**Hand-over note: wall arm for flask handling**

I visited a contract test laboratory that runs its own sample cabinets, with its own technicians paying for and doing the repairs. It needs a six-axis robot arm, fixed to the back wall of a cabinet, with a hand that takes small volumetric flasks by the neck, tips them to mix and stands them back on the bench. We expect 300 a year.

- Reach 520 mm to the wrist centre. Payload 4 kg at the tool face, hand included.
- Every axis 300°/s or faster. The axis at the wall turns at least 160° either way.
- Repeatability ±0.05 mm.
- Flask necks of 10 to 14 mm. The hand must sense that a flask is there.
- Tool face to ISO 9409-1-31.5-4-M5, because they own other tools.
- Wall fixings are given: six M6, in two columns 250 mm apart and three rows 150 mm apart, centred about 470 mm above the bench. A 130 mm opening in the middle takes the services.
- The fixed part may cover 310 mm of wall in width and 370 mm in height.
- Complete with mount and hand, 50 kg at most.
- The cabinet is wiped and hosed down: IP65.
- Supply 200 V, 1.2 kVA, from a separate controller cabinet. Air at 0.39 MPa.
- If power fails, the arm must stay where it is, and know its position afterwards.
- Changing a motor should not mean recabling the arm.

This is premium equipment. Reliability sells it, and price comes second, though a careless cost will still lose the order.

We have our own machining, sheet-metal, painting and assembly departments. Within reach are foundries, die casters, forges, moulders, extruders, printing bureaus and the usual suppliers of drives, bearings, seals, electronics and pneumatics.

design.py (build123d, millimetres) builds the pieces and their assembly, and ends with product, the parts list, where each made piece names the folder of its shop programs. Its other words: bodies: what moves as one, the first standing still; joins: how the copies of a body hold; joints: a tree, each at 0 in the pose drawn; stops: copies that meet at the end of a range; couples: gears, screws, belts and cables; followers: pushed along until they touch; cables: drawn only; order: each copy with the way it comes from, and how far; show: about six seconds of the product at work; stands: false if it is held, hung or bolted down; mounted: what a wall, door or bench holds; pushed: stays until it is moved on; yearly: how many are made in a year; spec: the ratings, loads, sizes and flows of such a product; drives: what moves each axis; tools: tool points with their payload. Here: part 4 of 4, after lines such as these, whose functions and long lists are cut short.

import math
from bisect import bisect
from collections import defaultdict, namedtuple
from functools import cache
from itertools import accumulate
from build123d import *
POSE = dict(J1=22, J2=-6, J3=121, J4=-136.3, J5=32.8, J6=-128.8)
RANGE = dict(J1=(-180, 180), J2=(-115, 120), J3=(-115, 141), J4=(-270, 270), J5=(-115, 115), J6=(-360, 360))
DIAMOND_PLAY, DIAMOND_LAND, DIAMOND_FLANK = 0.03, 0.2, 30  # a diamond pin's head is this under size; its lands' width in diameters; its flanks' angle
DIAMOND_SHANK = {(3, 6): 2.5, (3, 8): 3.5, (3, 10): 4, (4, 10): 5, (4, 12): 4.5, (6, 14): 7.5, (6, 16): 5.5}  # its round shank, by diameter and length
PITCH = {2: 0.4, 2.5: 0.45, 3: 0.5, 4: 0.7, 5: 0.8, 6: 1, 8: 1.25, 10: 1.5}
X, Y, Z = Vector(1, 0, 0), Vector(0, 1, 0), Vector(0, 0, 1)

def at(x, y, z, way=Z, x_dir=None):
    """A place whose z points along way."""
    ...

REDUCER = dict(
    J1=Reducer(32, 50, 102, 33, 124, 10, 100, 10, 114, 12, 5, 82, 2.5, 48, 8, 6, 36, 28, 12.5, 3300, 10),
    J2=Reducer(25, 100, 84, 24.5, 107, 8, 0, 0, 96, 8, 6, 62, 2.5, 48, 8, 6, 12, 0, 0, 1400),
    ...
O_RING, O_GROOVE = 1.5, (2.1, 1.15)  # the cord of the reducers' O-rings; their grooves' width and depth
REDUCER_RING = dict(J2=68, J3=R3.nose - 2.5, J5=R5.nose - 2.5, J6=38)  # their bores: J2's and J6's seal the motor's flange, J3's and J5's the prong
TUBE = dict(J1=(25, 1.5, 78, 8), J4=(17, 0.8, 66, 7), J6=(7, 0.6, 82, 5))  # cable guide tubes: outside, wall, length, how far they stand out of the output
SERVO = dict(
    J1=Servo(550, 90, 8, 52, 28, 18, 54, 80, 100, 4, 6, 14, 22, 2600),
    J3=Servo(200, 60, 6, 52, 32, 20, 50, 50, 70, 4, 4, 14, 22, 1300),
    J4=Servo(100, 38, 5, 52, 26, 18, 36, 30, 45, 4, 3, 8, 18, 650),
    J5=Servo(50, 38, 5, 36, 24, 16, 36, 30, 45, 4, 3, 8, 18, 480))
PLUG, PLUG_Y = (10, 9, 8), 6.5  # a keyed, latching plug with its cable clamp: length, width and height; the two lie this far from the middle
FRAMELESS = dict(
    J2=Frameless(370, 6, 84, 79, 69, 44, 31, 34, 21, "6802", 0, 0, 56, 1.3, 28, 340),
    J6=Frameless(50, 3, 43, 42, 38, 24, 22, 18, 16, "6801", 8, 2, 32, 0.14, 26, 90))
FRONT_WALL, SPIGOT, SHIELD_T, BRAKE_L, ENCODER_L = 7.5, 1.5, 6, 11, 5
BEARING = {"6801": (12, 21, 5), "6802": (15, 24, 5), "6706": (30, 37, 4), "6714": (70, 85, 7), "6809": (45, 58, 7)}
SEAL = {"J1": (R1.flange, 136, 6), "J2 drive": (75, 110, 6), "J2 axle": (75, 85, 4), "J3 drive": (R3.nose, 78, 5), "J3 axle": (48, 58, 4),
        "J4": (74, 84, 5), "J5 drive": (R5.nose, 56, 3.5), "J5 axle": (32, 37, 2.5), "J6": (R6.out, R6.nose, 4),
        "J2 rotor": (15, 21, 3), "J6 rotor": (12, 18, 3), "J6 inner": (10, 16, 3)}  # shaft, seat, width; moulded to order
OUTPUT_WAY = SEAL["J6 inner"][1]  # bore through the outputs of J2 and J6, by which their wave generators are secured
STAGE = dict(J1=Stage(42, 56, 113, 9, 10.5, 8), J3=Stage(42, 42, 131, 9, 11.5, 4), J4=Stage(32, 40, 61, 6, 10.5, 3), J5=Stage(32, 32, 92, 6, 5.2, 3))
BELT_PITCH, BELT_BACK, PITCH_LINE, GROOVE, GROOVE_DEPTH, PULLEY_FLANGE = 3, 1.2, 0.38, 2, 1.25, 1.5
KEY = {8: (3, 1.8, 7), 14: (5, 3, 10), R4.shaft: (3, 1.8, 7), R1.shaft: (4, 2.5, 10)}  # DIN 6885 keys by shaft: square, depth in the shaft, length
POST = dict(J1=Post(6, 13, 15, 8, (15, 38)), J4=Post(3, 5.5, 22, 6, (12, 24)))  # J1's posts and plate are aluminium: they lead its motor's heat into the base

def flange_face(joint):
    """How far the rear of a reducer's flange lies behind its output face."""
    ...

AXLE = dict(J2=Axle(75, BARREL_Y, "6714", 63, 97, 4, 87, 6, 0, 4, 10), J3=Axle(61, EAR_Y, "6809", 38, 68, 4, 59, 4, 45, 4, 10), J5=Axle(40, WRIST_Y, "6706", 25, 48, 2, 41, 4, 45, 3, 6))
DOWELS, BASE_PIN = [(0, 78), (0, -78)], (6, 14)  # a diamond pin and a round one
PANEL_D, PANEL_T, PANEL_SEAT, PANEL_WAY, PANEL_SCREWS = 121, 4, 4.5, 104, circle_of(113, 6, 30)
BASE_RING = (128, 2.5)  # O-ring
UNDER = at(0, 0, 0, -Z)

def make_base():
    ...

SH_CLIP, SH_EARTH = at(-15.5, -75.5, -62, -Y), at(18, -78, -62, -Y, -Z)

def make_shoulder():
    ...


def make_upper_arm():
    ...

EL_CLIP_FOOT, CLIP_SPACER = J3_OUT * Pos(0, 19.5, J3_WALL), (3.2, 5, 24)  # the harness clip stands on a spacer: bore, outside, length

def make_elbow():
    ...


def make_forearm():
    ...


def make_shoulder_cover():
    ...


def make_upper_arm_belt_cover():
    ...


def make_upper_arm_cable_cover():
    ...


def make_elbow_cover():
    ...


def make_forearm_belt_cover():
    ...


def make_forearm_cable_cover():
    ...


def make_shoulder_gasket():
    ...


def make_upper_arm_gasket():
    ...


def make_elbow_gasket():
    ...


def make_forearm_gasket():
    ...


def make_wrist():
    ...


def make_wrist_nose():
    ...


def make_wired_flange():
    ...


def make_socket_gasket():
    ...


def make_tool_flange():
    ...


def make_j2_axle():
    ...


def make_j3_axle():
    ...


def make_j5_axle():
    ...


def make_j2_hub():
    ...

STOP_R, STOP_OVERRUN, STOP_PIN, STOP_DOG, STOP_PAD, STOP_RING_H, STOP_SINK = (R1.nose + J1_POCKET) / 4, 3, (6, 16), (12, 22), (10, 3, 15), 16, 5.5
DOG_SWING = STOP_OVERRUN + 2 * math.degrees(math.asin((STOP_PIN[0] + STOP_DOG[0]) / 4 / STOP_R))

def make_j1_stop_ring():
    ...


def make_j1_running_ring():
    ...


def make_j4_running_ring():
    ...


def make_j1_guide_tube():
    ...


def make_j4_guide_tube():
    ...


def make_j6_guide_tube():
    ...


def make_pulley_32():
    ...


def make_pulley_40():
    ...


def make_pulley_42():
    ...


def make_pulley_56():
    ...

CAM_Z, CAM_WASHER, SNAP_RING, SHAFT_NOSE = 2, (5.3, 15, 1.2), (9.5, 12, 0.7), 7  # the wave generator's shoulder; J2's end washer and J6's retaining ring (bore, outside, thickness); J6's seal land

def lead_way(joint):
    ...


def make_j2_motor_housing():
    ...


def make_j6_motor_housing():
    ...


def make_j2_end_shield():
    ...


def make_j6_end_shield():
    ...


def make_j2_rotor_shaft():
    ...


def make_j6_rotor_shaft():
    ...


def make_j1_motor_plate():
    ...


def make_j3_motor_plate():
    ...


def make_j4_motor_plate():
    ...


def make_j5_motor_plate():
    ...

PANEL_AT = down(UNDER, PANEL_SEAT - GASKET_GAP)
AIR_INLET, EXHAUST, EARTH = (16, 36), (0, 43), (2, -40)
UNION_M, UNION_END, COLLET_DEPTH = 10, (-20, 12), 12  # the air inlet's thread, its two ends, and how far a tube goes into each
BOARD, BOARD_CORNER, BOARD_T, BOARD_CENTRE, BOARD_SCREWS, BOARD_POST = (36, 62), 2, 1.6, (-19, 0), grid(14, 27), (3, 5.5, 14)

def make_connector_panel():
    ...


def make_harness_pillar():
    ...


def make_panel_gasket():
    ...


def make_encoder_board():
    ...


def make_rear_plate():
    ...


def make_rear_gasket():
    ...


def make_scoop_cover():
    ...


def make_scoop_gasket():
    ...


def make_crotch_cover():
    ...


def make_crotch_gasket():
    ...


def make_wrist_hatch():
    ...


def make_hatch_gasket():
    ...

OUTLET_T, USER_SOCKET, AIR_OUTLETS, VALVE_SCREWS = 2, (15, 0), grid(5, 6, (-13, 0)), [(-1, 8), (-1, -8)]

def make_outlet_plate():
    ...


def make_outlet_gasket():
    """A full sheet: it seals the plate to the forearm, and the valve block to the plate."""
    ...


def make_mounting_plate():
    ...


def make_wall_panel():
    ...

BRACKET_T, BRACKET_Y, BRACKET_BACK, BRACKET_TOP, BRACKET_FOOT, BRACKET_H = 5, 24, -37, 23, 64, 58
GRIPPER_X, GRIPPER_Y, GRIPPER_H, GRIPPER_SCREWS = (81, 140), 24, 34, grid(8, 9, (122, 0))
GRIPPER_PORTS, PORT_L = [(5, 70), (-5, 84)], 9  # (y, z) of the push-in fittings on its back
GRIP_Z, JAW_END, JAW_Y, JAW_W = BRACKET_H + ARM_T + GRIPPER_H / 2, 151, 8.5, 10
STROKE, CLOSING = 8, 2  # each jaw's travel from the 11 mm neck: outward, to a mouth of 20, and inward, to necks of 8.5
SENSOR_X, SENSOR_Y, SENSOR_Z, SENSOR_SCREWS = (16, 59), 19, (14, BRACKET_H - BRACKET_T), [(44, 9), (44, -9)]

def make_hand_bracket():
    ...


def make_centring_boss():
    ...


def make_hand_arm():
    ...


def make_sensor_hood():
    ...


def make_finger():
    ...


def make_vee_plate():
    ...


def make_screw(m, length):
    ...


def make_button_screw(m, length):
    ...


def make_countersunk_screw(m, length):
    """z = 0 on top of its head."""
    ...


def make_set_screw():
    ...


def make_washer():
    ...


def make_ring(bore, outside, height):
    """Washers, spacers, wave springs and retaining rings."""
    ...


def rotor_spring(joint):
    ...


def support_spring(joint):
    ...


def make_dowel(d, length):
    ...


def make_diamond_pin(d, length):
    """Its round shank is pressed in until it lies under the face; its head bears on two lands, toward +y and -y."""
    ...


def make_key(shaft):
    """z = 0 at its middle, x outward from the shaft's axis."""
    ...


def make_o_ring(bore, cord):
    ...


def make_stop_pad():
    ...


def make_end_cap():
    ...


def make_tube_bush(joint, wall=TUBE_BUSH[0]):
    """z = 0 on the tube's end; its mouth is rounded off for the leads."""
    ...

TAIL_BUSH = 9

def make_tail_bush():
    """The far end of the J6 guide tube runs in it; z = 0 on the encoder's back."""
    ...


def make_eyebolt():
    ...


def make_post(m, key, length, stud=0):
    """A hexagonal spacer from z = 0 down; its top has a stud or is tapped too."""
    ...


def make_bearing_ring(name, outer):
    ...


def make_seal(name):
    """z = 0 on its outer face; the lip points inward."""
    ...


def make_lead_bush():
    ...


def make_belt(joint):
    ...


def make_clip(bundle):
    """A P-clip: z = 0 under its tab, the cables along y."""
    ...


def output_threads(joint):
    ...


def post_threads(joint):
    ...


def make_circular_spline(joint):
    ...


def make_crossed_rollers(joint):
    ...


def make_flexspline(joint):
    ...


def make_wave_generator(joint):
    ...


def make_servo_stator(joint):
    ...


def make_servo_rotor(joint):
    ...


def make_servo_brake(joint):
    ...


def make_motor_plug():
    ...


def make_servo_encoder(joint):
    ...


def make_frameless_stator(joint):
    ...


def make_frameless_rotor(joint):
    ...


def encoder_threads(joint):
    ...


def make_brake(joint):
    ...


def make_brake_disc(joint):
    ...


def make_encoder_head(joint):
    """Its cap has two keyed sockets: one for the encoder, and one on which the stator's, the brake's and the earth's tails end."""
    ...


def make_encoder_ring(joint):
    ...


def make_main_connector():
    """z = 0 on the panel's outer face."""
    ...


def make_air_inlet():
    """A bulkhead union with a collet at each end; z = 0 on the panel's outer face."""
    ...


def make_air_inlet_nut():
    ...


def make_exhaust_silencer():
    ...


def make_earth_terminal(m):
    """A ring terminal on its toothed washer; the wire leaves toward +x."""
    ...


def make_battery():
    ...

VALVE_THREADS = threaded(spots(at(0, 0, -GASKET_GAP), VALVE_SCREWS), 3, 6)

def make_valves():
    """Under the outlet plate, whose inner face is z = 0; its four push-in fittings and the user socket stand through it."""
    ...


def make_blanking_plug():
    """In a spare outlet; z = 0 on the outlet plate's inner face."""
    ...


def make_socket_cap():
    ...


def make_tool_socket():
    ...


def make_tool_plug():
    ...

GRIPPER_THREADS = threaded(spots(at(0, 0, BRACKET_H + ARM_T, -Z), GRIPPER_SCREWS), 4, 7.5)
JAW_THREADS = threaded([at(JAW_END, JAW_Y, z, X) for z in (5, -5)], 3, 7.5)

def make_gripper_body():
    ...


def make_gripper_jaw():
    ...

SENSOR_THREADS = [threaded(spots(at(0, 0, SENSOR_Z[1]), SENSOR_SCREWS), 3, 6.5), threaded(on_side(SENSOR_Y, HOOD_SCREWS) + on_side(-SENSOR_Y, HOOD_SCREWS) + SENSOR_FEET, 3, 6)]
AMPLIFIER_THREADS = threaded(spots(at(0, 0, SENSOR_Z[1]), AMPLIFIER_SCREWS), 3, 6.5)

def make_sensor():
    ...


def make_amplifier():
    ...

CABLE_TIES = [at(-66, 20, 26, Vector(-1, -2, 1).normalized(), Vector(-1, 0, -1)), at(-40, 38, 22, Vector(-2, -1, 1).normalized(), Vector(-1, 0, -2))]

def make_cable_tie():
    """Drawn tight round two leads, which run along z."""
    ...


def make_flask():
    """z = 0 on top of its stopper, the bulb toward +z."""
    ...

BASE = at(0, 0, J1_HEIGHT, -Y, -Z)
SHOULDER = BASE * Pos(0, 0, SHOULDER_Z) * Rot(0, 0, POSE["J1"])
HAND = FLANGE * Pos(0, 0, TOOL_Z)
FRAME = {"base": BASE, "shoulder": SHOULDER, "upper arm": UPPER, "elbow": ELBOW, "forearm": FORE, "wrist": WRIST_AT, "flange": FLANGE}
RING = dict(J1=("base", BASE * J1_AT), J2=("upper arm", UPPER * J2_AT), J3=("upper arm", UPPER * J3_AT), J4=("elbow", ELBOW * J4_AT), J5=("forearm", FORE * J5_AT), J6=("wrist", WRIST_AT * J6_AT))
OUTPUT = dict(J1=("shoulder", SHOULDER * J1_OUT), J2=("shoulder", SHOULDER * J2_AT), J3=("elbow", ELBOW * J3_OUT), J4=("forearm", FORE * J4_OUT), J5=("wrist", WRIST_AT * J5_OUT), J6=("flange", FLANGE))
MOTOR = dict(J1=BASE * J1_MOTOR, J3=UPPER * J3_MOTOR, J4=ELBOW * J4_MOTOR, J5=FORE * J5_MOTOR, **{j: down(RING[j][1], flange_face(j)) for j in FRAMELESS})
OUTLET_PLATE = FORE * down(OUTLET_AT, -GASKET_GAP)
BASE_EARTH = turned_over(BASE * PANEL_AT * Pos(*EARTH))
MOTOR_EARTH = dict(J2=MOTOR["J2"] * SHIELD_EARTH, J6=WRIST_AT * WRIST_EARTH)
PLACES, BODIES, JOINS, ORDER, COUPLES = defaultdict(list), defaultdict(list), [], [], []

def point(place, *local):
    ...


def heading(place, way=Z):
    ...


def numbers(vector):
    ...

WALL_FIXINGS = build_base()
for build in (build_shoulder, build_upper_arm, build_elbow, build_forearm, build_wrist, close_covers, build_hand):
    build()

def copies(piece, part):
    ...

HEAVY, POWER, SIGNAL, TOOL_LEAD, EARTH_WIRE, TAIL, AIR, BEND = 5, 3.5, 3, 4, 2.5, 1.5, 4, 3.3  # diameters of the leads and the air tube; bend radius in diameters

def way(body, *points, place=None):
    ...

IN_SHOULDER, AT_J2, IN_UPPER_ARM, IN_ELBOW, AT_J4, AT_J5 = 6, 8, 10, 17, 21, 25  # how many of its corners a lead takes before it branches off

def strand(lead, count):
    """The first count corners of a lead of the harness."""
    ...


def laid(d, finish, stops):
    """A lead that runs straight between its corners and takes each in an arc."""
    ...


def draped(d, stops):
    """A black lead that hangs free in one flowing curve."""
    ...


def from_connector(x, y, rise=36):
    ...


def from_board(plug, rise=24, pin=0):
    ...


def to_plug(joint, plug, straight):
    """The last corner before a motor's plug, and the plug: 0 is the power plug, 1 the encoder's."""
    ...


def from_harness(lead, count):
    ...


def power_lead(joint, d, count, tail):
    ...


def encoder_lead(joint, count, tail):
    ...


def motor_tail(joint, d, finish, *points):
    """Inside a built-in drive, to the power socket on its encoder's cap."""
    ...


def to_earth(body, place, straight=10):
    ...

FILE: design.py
def to_gripper(outlet, *loop):
    start = way("forearm", *[(*AIR_OUTLETS[outlet], z) for z in (9, 22)], place=OUTLET_PLATE)
    return draped(AIR, start + way("flange", *loop, (GRIPPER_X[0] - PORT_L, *GRIPPER_PORTS[outlet]), place=HAND))


def in_tie(tie, side):
    return tuple(point(CABLE_TIES[tie], 1.5 * side, 0, 0))


J2_LEAD, J6_LEAD, VALVE_BACK, EARTH_COLOUR = lead_way("J2")[0], lead_way("J6")[0], -30, "#9acd32 plastic"
INSIDE = [
    laid(HEAVY, "orange plastic", from_connector(3, -12, 54) + way("base", (-8, -30, 54), (-35.3, PLUG_Y, 54)) + to_plug("J1", 0, 16.5)),
    laid(SIGNAL, "green plastic", from_board("J1", 48) + way("base", (-41.5, -PLUG_Y, 66)) + to_plug("J1", 1, 10.3)),
    power_lead("J2", HEAVY, AT_J2 - 1, to_plug("J2", 0, 31)),
    encoder_lead("J2", AT_J2 - 1, to_plug("J2", 1, 30)),
    power_lead("J3", HEAVY, IN_UPPER_ARM, to_plug("J3", 0, 20)),
    encoder_lead("J3", IN_UPPER_ARM, to_plug("J3", 1, 14)),
    power_lead("J4", POWER, IN_ELBOW, way("elbow", (-18, -22, -18)) + to_plug("J4", 0, 24)),
    encoder_lead("J4", IN_ELBOW, way("elbow", (-24, -14, -8)) + to_plug("J4", 1, 30)),
    power_lead("J5", POWER, AT_J4, way("forearm", (4.5, 1.2, -122)) + to_plug("J5", 0, 13)),
    encoder_lead("J5", AT_J4, way("forearm", (-1.2, -4.5, -114), (-6.5, 12, -119)) + to_plug("J5", 1, 12)),
    power_lead("J6", POWER, AT_J5, way("wrist", (1, 27, 2)) + to_plug("J6", 0, 7)),
    encoder_lead("J6", AT_J5, way("wrist", (1, 29, -1)) + to_plug("J6", 1, 7)),
    laid(TOOL_LEAD, "grey plastic", from_harness("tool", AT_J4) + way("forearm", (-2.2, -0.6, -122), (VALVE_BACK, -2, -122))),
    laid(AIR, "blue plastic", way("base", *[(*AIR_INLET, z) for z in (PANEL_T + UNION_END[0] + COLLET_DEPTH, -36)], place=BASE * PANEL_AT) + strand("air", AT_J4) + way("forearm", (-3.3, 3.3, -122.5), (VALVE_BACK, 7, -122.5))),
    laid(TOOL_LEAD, "grey plastic", way("forearm", (-38, 11.5, -122), (-38, 27, -122), (-12, 42, -112), (-3, 45, -84)) + strand("tool", AT_J5)[-2:]
         + way("wrist", (-1, 26, -5), (0, 0, -33)) + way("flange", (0, 0, 18), (0, 26, 15), (0, 38, 22))),
    laid(SIGNAL, "grey plastic", way("flange", (4, 38, 20), (4, 26, 15), (4, -26, 15), (4, -38, 20))),
    laid(HEAVY, "green plastic", from_connector(-7, -11, 40) + from_board("controller", 22)[::-1]),
    *[laid(1.6, finish, way("base", (-152, -25, 60 + side), (-152, -48, 60 + side), (-38, -48, 46 + side)) + from_board("battery", 14 + side, -side)[::-1]) for finish, side in (("red plastic", 1), ("black plastic", -1))],
    laid(EARTH_WIRE, EARTH_COLOUR, from_connector(11, 9, 30) + way("base", (37, -EARTH[1], 30)) + to_earth("base", BASE_EARTH)),
    laid(EARTH_WIRE, EARTH_COLOUR, from_harness("earth", IN_SHOULDER) + to_earth("shoulder", SHOULDER * SH_EARTH)),
    motor_tail("J2", SIGNAL, "orange plastic", (J2_LEAD, 0, -40), (J2_LEAD, 0, -69), (12, 8, -69)),
    motor_tail("J2", TAIL, "yellow plastic", (20, 12, -59.5), (20, 12, -66), (12, 12, -66)),
    laid(TAIL, EARTH_COLOUR, way("upper arm", (8, 14.5, -68), (20, 30, -68), place=MOTOR["J2"]) + to_earth("upper arm", MOTOR_EARTH["J2"], 8)),
    motor_tail("J6", 2.5, "orange plastic", (J6_LEAD, 0, -31), (J6_LEAD, 0, -55.5)),
    motor_tail("J6", TAIL, "yellow plastic", (13.5, -5.5, -50.5), (13.5, -5.5, -55.5)),
    laid(TAIL, EARTH_COLOUR, way("wrist", (15, -7, -4)) + to_earth("wrist", MOTOR_EARTH["J6"], 15))]
# The hand's two air tubes loop outside the wrist. With this hand on, the program keeps J6 within their slack; the arm's own ranges are given
OUTSIDE = [
    to_gripper(0, (5, -48, -247), (-10, -84, -200), (-34, -92, -128), (-60, -78, -66), (-122, -48, 10), (-130, -30, 48), (-92, -14, 93), (-19, 0, 111), (20, 5, 93), (55, 5, 72)),
    to_gripper(1, (1, -48, -256), (-14, -88, -204), (-38, -96, -128), (-64, -83, -66), (-120, -60, 8), (-151, -46, 37), (-127, -30, 58), (-90, -19, 95), (-19, -8, 113), (24, -5, 101), (55, -5, 86)),
    draped(POWER, way("flange", (-7, 45, 7), (-22, 45, 7), (-52, 38, 12), in_tie(0, 1), (-62, -18, 45), (-45, -48, 48), (-24, -55, 46), (-12, -38, 44), (-12, -BRACKET_Y, 44), place=HAND)),
    draped(SIGNAL, way("flange", (-7, 41, 9), (-24, 40, 16), in_tie(1, 1), (-56, 33, 23), in_tie(0, -1), (-81, 2, 42), (-72, -12, 61), (-53, -24, 54), (-42, -34, 32), (-20, -28, 20), (0, -8, 24), (SENSOR_X[0], -4, 24), place=HAND)),
    draped(SIGNAL, way("flange", (-7, 49, 9), (-26, 47, 16), in_tie(1, -1), (-48, 35, 38), (-39, 34, 58), (-6, 28, 73), (32, 22, 74), (65, 15, 70), (GRIPPER_X[0], 14, 70), place=HAND))]


if __name__ == "__main__":
    assembly = Compound(children=[
        *copies("Base", make_base()),  # Base
        *copies("J1 circular spline", make_circular_spline("J1")),  # J1 circular spline
        *copies("J1 crossed roller bearing", make_crossed_rollers("J1")),  # J1 crossed roller bearing
        *copies("J1 flexspline", make_flexspline("J1")),  # J1 flexspline
        *copies("J1 wave generator", make_wave_generator("J1")),  # J1 wave generator
        *copies("Pulley 56", make_pulley_56()),  # Pulley 56
        *copies("Set screw M3x3", make_set_screw()),  # Set screw M3x3
        *copies("J1 post", make_post(*POST["J1"][:4])),  # J1 post
        *copies("J1 stop ring", make_j1_stop_ring()),  # J1 stop ring
        *copies("J1 stop pad", make_stop_pad()),  # J1 stop pad
        *copies("J1 stop dog", make_dowel(*STOP_DOG)),  # J1 stop dog
        *copies("J1 motor stator", make_servo_stator("J1")),  # J1 motor stator
        *copies("J1 motor rotor", make_servo_rotor("J1")),  # J1 motor rotor
        *copies("J1 motor brake", make_servo_brake("J1")),  # J1 motor brake
        *copies("J1 motor encoder", make_servo_encoder("J1")),  # J1 motor encoder
        *copies("J1 motor plug", make_motor_plug()),  # J1 motor plug
        *copies("J1 motor plate", make_j1_motor_plate()),  # J1 motor plate
        *copies("Pulley 42", make_pulley_42()),  # Pulley 42
        *copies("J1 belt", make_belt("J1")),  # J1 belt
        *copies("J1 seal", make_seal("J1")),  # J1 seal
        *copies("Connector panel", make_connector_panel()),  # Connector panel
        *copies("Main connector", make_main_connector()),  # Main connector
        *copies("Air inlet", make_air_inlet()),  # Air inlet
        *copies("Air inlet nut", make_air_inlet_nut()),  # Air inlet nut
        *copies("Exhaust silencer", make_exhaust_silencer()),  # Exhaust silencer
        *copies("Earth terminal", make_earth_terminal(4)),  # Earth terminal
        *copies("Harness pillar", make_harness_pillar()),  # Harness pillar
        *copies("Base harness clip", make_clip(19)),  # Base harness clip
        *copies("Board post", make_post(*BOARD_POST)),  # Board post
        *copies("Encoder board", make_encoder_board()),  # Encoder board
        *copies("Panel gasket", make_panel_gasket()),  # Panel gasket
        *copies("Rear plate", make_rear_plate()),  # Rear plate
        *copies("Battery", make_battery()),  # Battery
        *copies("Rear gasket", make_rear_gasket()),  # Rear gasket
        *copies("Base O-ring", make_o_ring(*BASE_RING)),  # Base O-ring
        *copies("Mounting plate", make_mounting_plate()),  # Mounting plate
        *copies("Locating pin", make_dowel(*BASE_PIN)),  # Locating pin
        *copies("Wall panel", make_wall_panel()),  # Wall panel
        *copies("Washer M10", make_washer()),  # Washer M10
        *copies("J1 guide tube", make_j1_guide_tube()),  # J1 guide tube
        *copies("J1 tube bush", make_tube_bush("J1")),  # J1 tube bush
        *copies("J1 running ring", make_j1_running_ring()),  # J1 running ring
        *copies("J1 stop pin", make_dowel(*STOP_PIN)),  # J1 stop pin
        *copies("Shoulder", make_shoulder()),  # Shoulder
        *copies("Scoop gasket", make_scoop_gasket()),  # Scoop gasket
        *copies("Scoop cover", make_scoop_cover()),  # Scoop cover
        *copies("Eyebolt", make_eyebolt()),  # Eyebolt
        *copies("Upper arm", make_upper_arm()),  # Upper arm
        *copies("J2 motor housing", make_j2_motor_housing()),  # J2 motor housing
        *copies("Bearing 6802 outer ring", make_bearing_ring("6802", True)),  # Bearing 6802 outer ring
        *copies("Bearing 6802 inner ring", make_bearing_ring("6802", False)),  # Bearing 6802 inner ring
        *copies("J2 motor stator", make_frameless_stator("J2")),  # J2 motor stator
        *copies("J2 rotor shaft", make_j2_rotor_shaft()),  # J2 rotor shaft
        *copies("J2 motor rotor", make_frameless_rotor("J2")),  # J2 motor rotor
        *copies("J2 end shield", make_j2_end_shield()),  # J2 end shield
        *copies("J2 rotor spring", make_ring(*rotor_spring("J2"))),  # J2 rotor spring
        *copies("J2 rotor seal", make_seal("J2 rotor")),  # J2 rotor seal
        *copies("Motor earth terminal", make_earth_terminal(3)),  # Motor earth terminal
        *copies("Lead bush", make_lead_bush()),  # Lead bush
        *copies("J2 brake", make_brake("J2")),  # J2 brake
        *copies("J2 brake disc", make_brake_disc("J2")),  # J2 brake disc
        *copies("J2 encoder ring", make_encoder_ring("J2")),  # J2 encoder ring
        *copies("J2 encoder head", make_encoder_head("J2")),  # J2 encoder head
        *copies("J2 motor plug", make_motor_plug()),  # J2 motor plug
        *copies("J2 circular spline", make_circular_spline("J2")),  # J2 circular spline
        *copies("J2 O-ring", make_o_ring(REDUCER_RING["J2"], O_RING)),  # J2 O-ring
        *copies("J2 crossed roller bearing", make_crossed_rollers("J2")),  # J2 crossed roller bearing
        *copies("J2 flexspline", make_flexspline("J2")),  # J2 flexspline
        *copies("J2 wave generator", make_wave_generator("J2")),  # J2 wave generator
        *copies("J2 end washer", make_ring(*CAM_WASHER)),  # J2 end washer
        *copies("J2 end cap", make_end_cap()),  # J2 end cap
        *copies("J2 drive seal", make_seal("J2 drive")),  # J2 drive seal
        *copies("Bearing 6714 outer ring", make_bearing_ring("6714", True)),  # Bearing 6714 outer ring
        *copies("Bearing 6714 inner ring", make_bearing_ring("6714", False)),  # Bearing 6714 inner ring
        *copies("J2 axle seal", make_seal("J2 axle")),  # J2 axle seal
        *copies("J2 wave spring", make_ring(*support_spring("J2"))),  # J2 wave spring
        *copies("J2 hub", make_j2_hub()),  # J2 hub
        *copies("J2 axle", make_j2_axle()),  # J2 axle
        *copies("Harness clip", make_clip(16)),  # Harness clip
        *copies("Elbow", make_elbow()),  # Elbow
        *copies("J3 drive seal", make_seal("J3 drive")),  # J3 drive seal
        *copies("Bearing 6809 outer ring", make_bearing_ring("6809", True)),  # Bearing 6809 outer ring
        *copies("Bearing 6809 inner ring", make_bearing_ring("6809", False)),  # Bearing 6809 inner ring
        *copies("J3 axle seal", make_seal("J3 axle")),  # J3 axle seal
        *copies("J3 wave spring", make_ring(*support_spring("J3"))),  # J3 wave spring
        *copies("J3 circular spline", make_circular_spline("J3")),  # J3 circular spline
        *copies("J3 O-ring", make_o_ring(REDUCER_RING["J3"], O_RING)),  # J3 O-ring
        *copies("J3 crossed roller bearing", make_crossed_rollers("J3")),  # J3 crossed roller bearing
        *copies("J3 flexspline", make_flexspline("J3")),  # J3 flexspline
        *copies("J3 wave generator", make_wave_generator("J3")),  # J3 wave generator
        *copies("J3 axle", make_j3_axle()),  # J3 axle
        *copies("J3 motor stator", make_servo_stator("J3")),  # J3 motor stator
        *copies("J3 motor rotor", make_servo_rotor("J3")),  # J3 motor rotor
        *copies("J3 motor brake", make_servo_brake("J3")),  # J3 motor brake
        *copies("J3 motor encoder", make_servo_encoder("J3")),  # J3 motor encoder
        *copies("J3 motor plug", make_motor_plug()),  # J3 motor plug
        *copies("J3 motor plate", make_j3_motor_plate()),  # J3 motor plate
        *copies("J3 belt", make_belt("J3")),  # J3 belt
        *copies("J4 circular spline", make_circular_spline("J4")),  # J4 circular spline
        *copies("J4 crossed roller bearing", make_crossed_rollers("J4")),  # J4 crossed roller bearing
        *copies("J4 flexspline", make_flexspline("J4")),  # J4 flexspline
        *copies("J4 wave generator", make_wave_generator("J4")),  # J4 wave generator
        *copies("Pulley 40", make_pulley_40()),  # Pulley 40
        *copies("J4 post", make_post(*POST["J4"][:4])),  # J4 post
        *copies("J4 motor stator", make_servo_stator("J4")),  # J4 motor stator
        *copies("J4 motor rotor", make_servo_rotor("J4")),  # J4 motor rotor
        *copies("J4 motor brake", make_servo_brake("J4")),  # J4 motor brake
        *copies("J4 motor encoder", make_servo_encoder("J4")),  # J4 motor encoder
        *copies("J4 motor plug", make_motor_plug()),  # J4 motor plug
        *copies("J4 motor plate", make_j4_motor_plate()),  # J4 motor plate
        *copies("Pulley 32", make_pulley_32()),  # Pulley 32
        *copies("J4 belt", make_belt("J4")),  # J4 belt
        *copies("Clip spacer", make_ring(*CLIP_SPACER)),  # Clip spacer
        *copies("J4 seal", make_seal("J4")),  # J4 seal
        *copies("J4 guide tube", make_j4_guide_tube()),  # J4 guide tube
        *copies("J4 tube bush", make_tube_bush("J4")),  # J4 tube bush
        *copies("J4 harness grommet", make_tube_bush("J4", 1)),  # J4 harness grommet
        *copies("J4 running ring", make_j4_running_ring()),  # J4 running ring
        *copies("Forearm", make_forearm()),  # Forearm
        *copies("Crotch gasket", make_crotch_gasket()),  # Crotch gasket
        *copies("Crotch cover", make_crotch_cover()),  # Crotch cover
        *copies("Outlet plate", make_outlet_plate()),  # Outlet plate
        *copies("Outlet gasket", make_outlet_gasket()),  # Outlet gasket
        *copies("Valves", make_valves()),  # Valves
        *copies("Socket cap", make_socket_cap()),  # Socket cap
        *copies("Blanking plug", make_blanking_plug()),  # Blanking plug
        *copies("Wrist", make_wrist()),  # Wrist
        *copies("J5 drive seal", make_seal("J5 drive")),  # J5 drive seal
        *copies("Bearing 6706 outer ring", make_bearing_ring("6706", True)),  # Bearing 6706 outer ring
        *copies("Bearing 6706 inner ring", make_bearing_ring("6706", False)),  # Bearing 6706 inner ring
        *copies("J5 axle seal", make_seal("J5 axle")),  # J5 axle seal
        *copies("J5 wave spring", make_ring(*support_spring("J5"))),  # J5 wave spring
        *copies("J5 circular spline", make_circular_spline("J5")),  # J5 circular spline
        *copies("J5 O-ring", make_o_ring(REDUCER_RING["J5"], O_RING)),  # J5 O-ring
        *copies("J5 crossed roller bearing", make_crossed_rollers("J5")),  # J5 crossed roller bearing
        *copies("J5 flexspline", make_flexspline("J5")),  # J5 flexspline
        *copies("J5 wave generator", make_wave_generator("J5")),  # J5 wave generator
        *copies("J5 axle", make_j5_axle()),  # J5 axle
        *copies("J5 motor stator", make_servo_stator("J5")),  # J5 motor stator
        *copies("J5 motor rotor", make_servo_rotor("J5")),  # J5 motor rotor
        *copies("J5 motor brake", make_servo_brake("J5")),  # J5 motor brake
        *copies("J5 motor encoder", make_servo_encoder("J5")),  # J5 motor encoder
        *copies("J5 motor plug", make_motor_plug()),  # J5 motor plug
        *copies("J5 motor plate", make_j5_motor_plate()),  # J5 motor plate
        *copies("J5 belt", make_belt("J5")),  # J5 belt
        *copies("Wrist harness clip", make_clip(9)),  # Wrist harness clip
        *copies("J6 motor housing", make_j6_motor_housing()),  # J6 motor housing
        *copies("Bearing 6801 outer ring", make_bearing_ring("6801", True)),  # Bearing 6801 outer ring
        *copies("Bearing 6801 inner ring", make_bearing_ring("6801", False)),  # Bearing 6801 inner ring
        *copies("J6 motor stator", make_frameless_stator("J6")),  # J6 motor stator
        *copies("J6 rotor shaft", make_j6_rotor_shaft()),  # J6 rotor shaft
        *copies("J6 motor rotor", make_frameless_rotor("J6")),  # J6 motor rotor
        *copies("J6 end shield", make_j6_end_shield()),  # J6 end shield
        *copies("J6 rotor spring", make_ring(*rotor_spring("J6"))),  # J6 rotor spring
        *copies("J6 rotor seal", make_seal("J6 rotor")),  # J6 rotor seal
        *copies("J6 brake", make_brake("J6")),  # J6 brake
        *copies("J6 brake disc", make_brake_disc("J6")),  # J6 brake disc
        *copies("J6 encoder ring", make_encoder_ring("J6")),  # J6 encoder ring
        *copies("J6 encoder head", make_encoder_head("J6")),  # J6 encoder head
        *copies("J6 motor plug", make_motor_plug()),  # J6 motor plug
        *copies("J6 tail bush", make_tail_bush()),  # J6 tail bush
        *copies("J6 circular spline", make_circular_spline("J6")),  # J6 circular spline
        *copies("J6 O-ring", make_o_ring(REDUCER_RING["J6"], O_RING)),  # J6 O-ring
        *copies("J6 crossed roller bearing", make_crossed_rollers("J6")),  # J6 crossed roller bearing
        *copies("J6 flexspline", make_flexspline("J6")),  # J6 flexspline
        *copies("J6 wave generator", make_wave_generator("J6")),  # J6 wave generator
        *copies("J6 retaining ring", make_ring(*SNAP_RING)),  # J6 retaining ring
        *copies("J6 inner seal", make_seal("J6 inner")),  # J6 inner seal
        *copies("Wrist nose", make_wrist_nose()),  # Wrist nose
        *copies("J6 seal", make_seal("J6")),  # J6 seal
        *copies("J6 guide tube", make_j6_guide_tube()),  # J6 guide tube
        *copies("J6 tube bush", make_tube_bush("J6")),  # J6 tube bush
        *copies("Hatch gasket", make_hatch_gasket()),  # Hatch gasket
        *copies("Wrist hatch", make_wrist_hatch()),  # Wrist hatch
        *copies("Wired flange", make_wired_flange()),  # Wired flange
        *copies("Tool flange", make_tool_flange()),  # Tool flange
        *copies("Socket gasket", make_socket_gasket()),  # Socket gasket
        *copies("Tool socket", make_tool_socket()),  # Tool socket
        *copies("Shoulder gasket", make_shoulder_gasket()),  # Shoulder gasket
        *copies("Shoulder cover", make_shoulder_cover()),  # Shoulder cover
        *copies("Upper arm gasket", make_upper_arm_gasket()),  # Upper arm gasket
        *copies("Upper arm belt cover", make_upper_arm_belt_cover()),  # Upper arm belt cover
        *copies("Upper arm cable cover", make_upper_arm_cable_cover()),  # Upper arm cable cover
        *copies("Elbow gasket", make_elbow_gasket()),  # Elbow gasket
        *copies("Elbow cover", make_elbow_cover()),  # Elbow cover
        *copies("Forearm gasket", make_forearm_gasket()),  # Forearm gasket
        *copies("Forearm belt cover", make_forearm_belt_cover()),  # Forearm belt cover
        *copies("Forearm cable cover", make_forearm_cable_cover()),  # Forearm cable cover
        *copies("Tool plug", make_tool_plug()),  # Tool plug
        *copies("Hand bracket", make_hand_bracket()),  # Hand bracket
        *copies("Centring boss", make_centring_boss()),  # Centring boss
        *copies("Sensor amplifier", make_amplifier()),  # Sensor amplifier
        *copies("Sensor", make_sensor()),  # Sensor
        *copies("Gripper body", make_gripper_body()),  # Gripper body
        *copies("Gripper jaw", make_gripper_jaw()),  # Gripper jaw
        *copies("Hand arm", make_hand_arm()),  # Hand arm
        *copies("Sensor hood", make_sensor_hood()),  # Sensor hood
        *copies("Finger", make_finger()),  # Finger
        *copies("Vee plate", make_vee_plate()),  # Vee plate
        *copies("Cable tie", make_cable_tie()),  # Cable tie
        *copies("Flask", make_flask()),  # Flask
        *copies("Key for 8 shaft", make_key(8)),  # Key for 8 shaft
        *copies("Key for 14 shaft", make_key(14)),  # Key for 14 shaft
        *copies("Key for 25 shaft", make_key(25)),  # Key for 25 shaft
        *copies("Key for 36 shaft", make_key(36)),  # Key for 36 shaft
        *copies("Dowel 3x6", make_dowel(3, 6)),  # Dowel 3x6
        *copies("Dowel 3x8", make_dowel(3, 8)),  # Dowel 3x8
        *copies("Dowel 3x10", make_dowel(3, 10)),  # Dowel 3x10
        *copies("Dowel 4x10", make_dowel(4, 10)),  # Dowel 4x10
        *copies("Dowel 4x12", make_dowel(4, 12)),  # Dowel 4x12
        *copies("Dowel 5x10", make_dowel(5, 10)),  # Dowel 5x10
        *copies("Dowel 6x14", make_dowel(6, 14)),  # Dowel 6x14
        *copies("Dowel 6x16", make_dowel(6, 16)),  # Dowel 6x16
        *copies("Diamond pin 3x6", make_diamond_pin(3, 6)),  # Diamond pin 3x6
        *copies("Diamond pin 3x8", make_diamond_pin(3, 8)),  # Diamond pin 3x8
        *copies("Diamond pin 3x10", make_diamond_pin(3, 10)),  # Diamond pin 3x10
        *copies("Diamond pin 4x10", make_diamond_pin(4, 10)),  # Diamond pin 4x10
        *copies("Diamond pin 4x12", make_diamond_pin(4, 12)),  # Diamond pin 4x12
        *copies("Diamond pin 6x14", make_diamond_pin(6, 14)),  # Diamond pin 6x14
        *copies("Diamond pin 6x16", make_diamond_pin(6, 16)),  # Diamond pin 6x16
        *copies("Button screw M3x6", make_button_screw(3, 6)),  # Button screw M3x6

        *copies("Button screw M3x8", make_button_screw(3, 8)),  # Button screw M3x8
        *copies("Button screw M5x12", make_button_screw(5, 12)),  # Button screw M5x12
        *copies("Button screw M6x20", make_button_screw(6, 20)),  # Button screw M6x20
        *copies("Screw M2x8", make_screw(2, 8)),  # Screw M2x8
        *copies("Screw M2x12", make_screw(2, 12)),  # Screw M2x12
        *copies("Screw M2.5x6", make_screw(2.5, 6)),  # Screw M2.5x6
        *copies("Screw M2.5x10", make_screw(2.5, 10)),  # Screw M2.5x10
        *copies("Screw M2.5x12", make_screw(2.5, 12)),  # Screw M2.5x12
        *copies("Screw M3x5", make_screw(3, 5)),  # Screw M3x5
        *copies("Screw M3x6", make_screw(3, 6)),  # Screw M3x6
        *copies("Screw M3x8", make_screw(3, 8)),  # Screw M3x8
        *copies("Screw M3x10", make_screw(3, 10)),  # Screw M3x10
        *copies("Screw M3x20", make_screw(3, 20)),  # Screw M3x20
        *copies("Screw M3x30", make_screw(3, 30)),  # Screw M3x30
        *copies("Screw M4x5", make_screw(4, 5)),  # Screw M4x5
        *copies("Screw M4x6", make_screw(4, 6)),  # Screw M4x6
        *copies("Screw M4x10", make_screw(4, 10)),  # Screw M4x10
        *copies("Screw M4x12", make_screw(4, 12)),  # Screw M4x12
        *copies("Screw M4x16", make_screw(4, 16)),  # Screw M4x16
        *copies("Screw M5x10", make_screw(5, 10)),  # Screw M5x10
        *copies("Screw M5x12", make_screw(5, 12)),  # Screw M5x12
        *copies("Screw M5x30", make_screw(5, 30)),  # Screw M5x30
        *copies("Screw M6x14", make_screw(6, 14)),  # Screw M6x14
        *copies("Screw M6x16", make_screw(6, 16)),  # Screw M6x16
        *copies("Screw M6x20", make_screw(6, 20)),  # Screw M6x20
        *copies("Screw M6x25", make_screw(6, 25)),  # Screw M6x25
        *copies("Countersunk screw M8x20", make_countersunk_screw(8, 20)),  # Countersunk screw M8x20
        *copies("Screw M10x30", make_screw(10, 30)),  # Screw M10x30
    ])


# ---------------------------------------------------------------- The product
WHITE, BLACK, STAINLESS = "#f2f2f0 paint", "#141418 paint", "stainless steel"
# The castings are ordered heat treated to T6 and with their pores sealed; the foundry does both before they are milled, and neither has a step of its own
MADE = [
    ("aluminium A356", WHITE, "Base, Shoulder, Upper arm, Elbow, Forearm, Shoulder cover, Upper arm belt cover, Upper arm cable cover, Elbow cover, Forearm belt cover, Forearm cable cover"),
    ("aluminium 5052-H32", WHITE, "Scoop cover, Crotch cover, Outlet plate"),
    ("aluminium 6061-T6", BLACK, "Wrist, Wrist nose, Wrist hatch, Wired flange"),
    ("aluminium 6061-T6", "aluminium", "Hand arm, Finger, Vee plate, J1 stop ring, J1 motor plate, Harness pillar, Pulley 32, Pulley 40, Pulley 42, Pulley 56, J2 motor housing, J6 motor housing, J2 end shield, J6 end shield"),
    ("stainless steel 303", STAINLESS, "J2 hub, J2 axle, J3 axle, J5 axle, J1 running ring, J4 running ring, Tool flange, Centring boss"),
    ("stainless steel 304", STAINLESS, "Wall panel, Mounting plate, Rear plate, Connector panel, Hand bracket, Sensor hood, J1 guide tube, J4 guide tube, J6 guide tube"),
    ("alloy steel 42CrMo4", "blackened steel", "J2 rotor shaft, J6 rotor shaft"),
    ("mild steel S235", "zinc steel", "J3 motor plate, J4 motor plate, J5 motor plate"),
    ("silicone", "#d6d6d4 plastic", "Shoulder gasket, Upper arm gasket, Elbow gasket, Forearm gasket, Rear gasket, Panel gasket, Scoop gasket, Crotch gasket, Hatch gasket, Outlet gasket, Socket gasket"),
    ("FR4", "green plastic", "Encoder board")]
PIECES = {name: {"folder": name.lower().replace(" ", "_"), "material": material, "finish": finish} for material, finish, names in MADE for name in names.split(", ")}


def thread(m, place, depth, male=False, pitch=None):
    return {"male": male, "d": m, "pitch": pitch or PITCH[m], "from": numbers(place.position), "to": numbers(point(place, 0, 0, -depth))}


def threads(*cuts):
    return [thread(cut.d, place, cut.depth) for cut in cuts for place in cut.places]


def buy(piece, name, grams, finish="steel", material="steel", **more):
    PIECES[piece] = {"bought": name, "finish": finish, "material": material, "grams": round(grams, 1), **more}


for piece in PLACES:
    kind, _, size = piece.rpartition(" ")
    if standard := {"Screw": "ISO4762", "Button screw": "ISO7380", "Countersunk screw": "ISO10642", "Set screw": "ISO4026", "Dowel": "ISO2338", "Washer": "ISO7089"}.get(kind):
        PIECES[piece] = {"bought": f"{standard} {size}", "finish": STAINLESS}
for name, grams in (("6801", 0), ("6802", 0), ("6706", 7), ("6714", 70), ("6809", 40)):
    for ring in ("inner", "outer"):
        if grams:
            buy(f"Bearing {name} {ring} ring", "thin-section ball bearing {} C3, {} x {} x {}".format(name, *BEARING[name]), grams / 2)
        else:
            PIECES[f"Bearing {name} {ring} ring"] = {"bought": f"BEARING {name}"}
for name, (shaft, seat_d, width) in SEAL.items():
    buy(f"{name} seal", f"FKM rotary lip seal {shaft} x {seat_d} x {width}", (seat_d ** 2 - shaft ** 2) * width / 1000, "dark grey rubber", "rubber FKM")
for joint, r in REDUCER.items():
    name = f"strain wave reducer size {r.size}, {r.ratio}:1, {'hollow shaft, ' * (joint in TUBE)}with crossed roller output bearing"
    buy(f"{joint} circular spline", name, 0.66 * r.grams, threads=threads(post_threads(joint)) if joint in POST else [])
    buy(f"{joint} crossed roller bearing", name, 0.02 * r.grams)
    buy(f"{joint} flexspline", name, 0.19 * r.grams, threads=threads(output_threads(joint)))
    buy(f"{joint} wave generator", name, 0.13 * r.grams)
for joint, bore in REDUCER_RING.items():
    PIECES[f"{joint} O-ring"] = {"bought": f"ORING {bore:g}x{O_RING}", "material": "rubber FKM"}
for piece, (bore, outside, height), newtons in [(f"{j} wave spring", support_spring(j), n) for j, n in zip(AXLE, (120, 80, 30))] + [(f"{j} rotor spring", rotor_spring(j), n) for j, n in zip(FRAMELESS, (60, 30))]:
    buy(piece, f"wave spring {bore:g} x {outside:g}, free height {height + 1.2:g}, {newtons} N at {height:g}", outside / 40, STAINLESS, "stainless spring steel 301")
for shaft, (square, _, length) in KEY.items():
    buy(f"Key for {shaft} shaft", f"parallel key DIN 6885 B {square} x {square} x {length}", square ** 2 * length / 127)
for joint in TUBE:
    buy(f"{joint} tube bush", f"nylon end bush for {TUBE[joint][0]} mm tube", TUBE[joint][0] / 40 + 0.1, "white plastic", "PA6")
for joint, s in SERVO.items():
    name = f"AC servo motor 200 V {s.watts} W, {s.frame} mm flange, with 24 V spring brake and 17-bit multi-turn absolute encoder"
    for part, share, finish in (("stator", 0.525, "black paint"), ("rotor", 0.19, "steel"), ("brake", 0.22, "dark grey paint"), ("encoder", 0.06, "#b02020 plastic"), ("plug", 0.0025, "white plastic")):
        buy(f"{joint} motor {part}", name, share * s.grams, finish)
    stage = STAGE[joint]
    buy(f"{joint} belt", f"toothed belt HTD {stage.belt * BELT_PITCH}-3M-{stage.width}", stage.belt * stage.width / 130, "black rubber", "rubber CR")
for joint, m in FRAMELESS.items():
    name = f"frameless servo motor {m.stator} x {m.stator_l}, 200 V {m.watts} W"
    buy(f"{joint} motor stator", name, 0.78 * m.grams, "copper")
    buy(f"{joint} motor rotor", name, 0.22 * m.grams)
    name = f"spring-applied brake {m.brake} x {BRAKE_L}, {m.holds} N m, 24 V {m.brake // 8} W"
    buy(f"{joint} brake", name, m.brake ** 2 / 20, "blackened steel", threads=threads(encoder_threads(joint)))
    buy(f"{joint} brake disc", name, m.brake ** 2 / 120)
    name = f"17-bit multi-turn absolute encoder {m.encoder} mm, 5 V, battery-backed, with terminal cap and two keyed plugs"
    buy(f"{joint} encoder head", name, 8, "green plastic", "PBT-GF30")
    buy(f"{joint} motor plug", name, 2, "white plastic", "PBT-GF30")
    buy(f"{joint} encoder ring", name, 2)
for piece, (m, key, length, stud), metal in (("J1 post", POST["J1"][:4], "aluminium"), ("J4 post", POST["J4"][:4], "steel"), ("Board post", (*BOARD_POST, 0), "steel")):
    depth, light = min(2.4 * m, length / 2 - 0.5), metal == "aluminium"
    buy(piece, f"{metal} hexagon spacer M{m} x {length}", key ** 2 * length / (460 if light else 160), metal if light else "zinc steel", metal,
        threads=[thread(m, at(0, 0, -length, -Z), depth), thread(m, UNDER, stud, True) if stud else thread(m, at(0, 0, 0), depth)])
buy("Clip spacer", "round spacer {} x {} x {}".format(*CLIP_SPACER), 0.8, "aluminium", "aluminium")
buy("J1 stop pin", "hardened dowel pin ISO 8734 {} x {}".format(*STOP_PIN), 3.5)
buy("J1 stop dog", "hardened roller {} x {}".format(*STOP_DOG), 19.5)
buy("J1 stop pad", "buffer pad {} x {} x {}, 90 Shore A".format(*STOP_PAD), 0.6, "black rubber", "rubber NBR")
buy("J2 end washer", "large washer ISO 7093 M5", 1.5)
buy("J2 end cap", f"rubber-covered sealing cap {OUTPUT_WAY} x 4", 1, "dark grey rubber", "rubber FKM")
buy("J6 retaining ring", "spiral retaining ring for a 10 mm shaft", 0.2, STAINLESS, "stainless spring steel 301")
buy("J6 tail bush", f"flanged plain bush 7 x {TAIL_BUSH} x 3", 0.1, "white plastic", "acetal (POM)")
buy("J4 harness grommet", "split clamping grommet for a 13 mm bundle", 0.4, "black rubber", "silicone")
PIECES["Locating pin"] = {"bought": "ISO2338 6x14"}
for d, length in DIAMOND_SHANK:
    buy(f"Diamond pin {d}x{length}", f"hardened diamond locating pin {d} x {length}, shank m6, head {d - DIAMOND_PLAY:g}, lands {DIAMOND_LAND * d:g}", d ** 2 * length / 200, STAINLESS, "stainless steel 440C")
PIECES["Base O-ring"] = {"bought": "ORING {}x{}".format(*BASE_RING), "material": "rubber FKM"}
buy("Eyebolt", "lifting eyebolt M8 with lock nut", 38, "zinc steel", threads=[thread(8, at(0, 0, 0), 13, True)])
buy("Main connector", "keyed circular connector with cable clamp, 79 poles, for motors, brakes, encoders and user lines, 250 V 5 A", 90, "aluminium", "aluminium")
buy("Air inlet", "push-in bulkhead union M10 x 1, for 4 mm tube at both ends", 14, "nickel", "brass", threads=[thread(UNION_M, at(0, 0, 0), -UNION_END[0], True, 1)])
buy("Air inlet nut", "bulkhead nut M10 x 1", 1.5, "nickel", "brass", threads=[thread(UNION_M, at(0, 0, 3), 3, pitch=1)])
buy("Exhaust silencer", "sintered exhaust silencer M5", 3, "brass", "brass", threads=[thread(5, at(0, 0, 0), 4, True)])
buy("Blanking plug", "blanking plug for 4 mm push-in fittings", 0.3, "black plastic", "PP")
buy("Earth terminal", "crimp ring terminal M4 with toothed washer", 1, "nickel", "copper")
buy("Motor earth terminal", "crimp ring terminal M3 with toothed washer", 0.8, "nickel", "copper")
buy("Battery", "holder with three ER14505 lithium cells in parallel, 3.6 V, with blocking diodes, PTC fuse, lead and plug", 75, "black plastic", "ABS")
buy("Lead bush", "silicone cable bush 3.6 x 5 x 6", 0.1, "black rubber", "silicone")
buy("Base harness clip", "nylon P-clip 19 mm", 2.5, "white plastic", "PA6")
buy("Harness clip", "nylon P-clip 16 mm", 2, "white plastic", "PA6")
buy("Wrist harness clip", "nylon P-clip 9 mm", 1, "white plastic", "PA6")
buy("Valves", "manifold with two double-solenoid valves 24 V 0.35 W, four 4 mm fittings and user socket", 60, "nickel", "aluminium",
    threads=threads(VALVE_THREADS) + [thread(14, at(*USER_SOCKET, 9), 7, True, 1)])
buy("Socket cap", "sealing cap M14 x 1", 3, "black plastic", "PA6", threads=[thread(14, at(0, 0, 9.6), 9.6 - OUTLET_T, pitch=1)])
buy("Tool socket", "sealed keyed tool socket, 17 poles, 30 V 1 A", 10, "black paint", "aluminium")
buy("Tool plug", "sealed keyed tool plug, 17 poles, 30 V 1 A", 5, "light grey plastic", "PBT-GF30")
GRIPPER = "parallel air gripper, double-acting cylinder with two 16 mm pistons, 20 mm stroke, 60 N at 0.39 MPa, with position switch"
buy("Gripper body", GRIPPER, 170, "aluminium", "aluminium", threads=threads(GRIPPER_THREADS))
buy("Gripper jaw", GRIPPER, 20, STAINLESS, threads=threads(JAW_THREADS))
buy("Sensor", "laser distance sensor 24 V 1 W", 70, "black plastic", "aluminium", threads=threads(*SENSOR_THREADS))
buy("Sensor amplifier", "sensor amplifier 24 V 1 W", 20, "#b8c4dc plastic", "PC", threads=threads(AMPLIFIER_THREADS))
buy("Cable tie", "nylon cable tie 2.5 x 100, cut off", 0.1, "white plastic", "PA6")
buy("Flask", "volumetric flask 20 ml with stopper", 19, "clear", "glass", prop=True)

# The ranges are the bare arm's. With the wired flange the controller holds J5 to +110 and -102 degrees, and it keeps the hand off the wall
LINKS = list(FRAME)
JOINTS = [{"name": joint, "type": "hinge", "on": LINKS[k], "moves": LINKS[k + 1], "at": numbers(FRAME[LINKS[k + 1]].position if joint in AXLE else OUTPUT[joint][1].position),
           "axis": numbers(heading(FRAME[LINKS[k + 1]], Y if joint in AXLE else Z)), "range": [end - POSE[joint] for end in RANGE[joint]]} for k, joint in enumerate(POSE)]
JOINTS += [{"name": f"{j['name']} input", "type": "hinge", "on": RING[j["name"]][0], "moves": f"{j['name']} input", "at": numbers(point(RING[j["name"]][1], 0, 0, -flange_face(j["name"]))), "axis": j["axis"]} for j in JOINTS]
JOINTS += [{"name": f"{j['name']} motor", "type": "hinge", "on": RING[j["name"]][0], "moves": f"{j['name']} motor", "at": numbers(MOTOR[j["name"]].position), "axis": j["axis"]} for j in JOINTS if j["name"] in SERVO]
JOINTS += [{**JOINTS[0], "name": "J1 stop dog", "moves": "J1 stop dog", "range": [-DOG_SWING, DOG_SWING], "holds_by": "load"}]
JAWS = {"left jaw": 1, "right jaw": -1}
JOINTS += [{"name": jaw, "type": "slide", "on": "flange", "moves": jaw, "at": numbers(point(HAND, GRIPPER_X[1], side * JAW_Y, GRIP_Z)), "axis": numbers(heading(HAND, Y * side)), "range": [0, STROKE]} for jaw, side in JAWS.items()]

# On the wall J1 lifts the stretched arm and 4 kg with 62 N m, 71% of its rating.
DRIVES = [{"joint": joint, "by": [f"{joint} motor stator-1", f"{joint} motor rotor-1"], "rated": rated, "peak": peak, "speed": speed, "brake": True}
          for joint, rated, peak, speed in (("J1", 87, 180, 510), ("J2", 88, 204, 340), ("J3", 38, 96, 393), ("J4", 15, 44, 540), ("J5", 9.5, 28, 415), ("J6", 3.6, 9, 864))]
DRIVES += [{"joint": jaw, "by": ["Gripper body-1", f"Gripper jaw-{k}"], "rated": 60, "peak": 75, "speed": 60} for k, jaw in enumerate(JAWS, 1)]

LIFTED, ASIDE, TIPPED = (1, -22, 7, 25, -8, -28), (59, 18, -45, 47, 48, 16), (53, 1, -25, 30, -1, 60)

product = {
    "name": "Six-axis laboratory robot arm (VS-050 class) with flask gripper",
    "yearly": 300,
    "pieces": PIECES,
    "bodies": dict(BODIES),
    "joins": JOINS,
    "joints": JOINTS,
    "couples": COUPLES,
    "stops": [{"joint": jaw, "at": end, "between": pair} for k, jaw in enumerate(JAWS, 1) for end, pair in ((0, [f"Vee plate-{2 * k}", "Flask-1"]), (STROKE, [f"Gripper jaw-{k}", "Gripper body-1"]))]
    + [{"joint": "J1 stop dog", "at": end, "between": ["J1 stop dog-1", f"J1 stop pad-{k}"]} for k, end in enumerate((DOG_SWING, -DOG_SWING), 1)],
    "followers": [{"joint": "J1 stop dog", "between": ["J1 stop dog-1", "J1 stop pin-1"], "pushed": True}],
    "drives": DRIVES,
    "tools": [{"on": "Tool flange-1", "at": numbers(HAND.position), "payload_kg": 4}],
    "order": ORDER,
    # Supply: the controller, in its own cabinet, takes 200 V AC, 1.2 kVA; everything ends at the main connector under the base.
    # Motors: one 200 V servo amplifier each, with its own overcurrent trip, on the orange leads (U, V, W and earth in ETFE cores, under a screen).
    # J1 takes 3.8 A, and 8 A for a second; J2 2.8 and 8.4 A; J3 1.6 and 4.8 A: their 5 mm leads have cores of 0.4 mm2, and J1 and J2 two poles a phase.
    # J4 to J6 take 0.9 A at most, and 2.7 A for a second: their 3.5 mm leads have cores of 0.15 mm2.
    # Brakes: 44 W in all from a fused 24 V 2.5 A rail, one relay output each, on two more cores of the same orange leads, and on the yellow tails of J2 and J6.
    # Every lead ends in a keyed plug. The harness is made and tested with its contacts crimped on; these are threaded through the joints and then click into their plugs.
    # Encoders: 0.6 A from a 5 V rail that is limited to 1 A, and one RS-485 pair each, on the green leads, through the encoder board; the 3.6 V battery keeps their turns, on the red and black wires.
    # Valves, hand sensor, its amplifier and the gripper's switch: 24 V 1 A rail and the hand I/O, on the grey leads (25 cores of 0.05 mm2), through the valve block to the flange sockets.
    # Air: 0.39 MPa from the inlet under the base, by the blue tube to the valves and by the black tubes to the gripper; the second valve's outlets are plugged.
    # The valves exhaust into the hollow arm, which breathes out behind the wall through the silencer.
    # Earth: green and yellow wires to the base's panel, the shoulder, the J2 motor's shield and the wrist, each on its own screw; elbow and forearm have it from their motors' frames.
    # The flange has it from the tool lead's screen, through the shell of its socket.
    # Stop: the controller's two-channel stop circuit opens the contactors of the 200 V rail and drops the 24 V of the brakes, which then close. The arm has no fan.
    "cables": INSIDE + OUTSIDE,
    "show": [{"move": dict.fromkeys(JAWS, STROKE), "seconds": 0.3}, {"move": dict.fromkeys(JAWS, 0), "seconds": 0.3},
             *[{"move": dict(zip(POSE, angles)), "seconds": seconds} for angles, seconds in ((LIFTED, 0.7), (ASIDE, 1.2), (TIPPED, 0.8), (ASIDE, 0.7), (LIFTED, 1.1), ([0] * 6, 0.7))],
             {"move": dict.fromkeys(JAWS, STROKE), "seconds": 0.3}],
    "stands": False,
    "mounted": ["Wall panel-1", *WALL_FIXINGS],
    "spec": {"grams": 42600, "volts": 200, "watts": 1200, "ip": 65, "mates": [["Tool flange-1", "PCD 31.5"]],
             "flows": [{"of": "air", "bar": 4.9, "bore": 2.4, **{mouth: numbers(point(BASE * PANEL_AT, *AIR_INLET, z)) for mouth, z in (("in", PANEL_T + UNION_END[1] - 2), ("out", PANEL_T + UNION_END[0] + 2))}}],
             "loads": [{"on": "Tool flange-1", "newtons": 40, "way": [0, 0, -1]}]}}
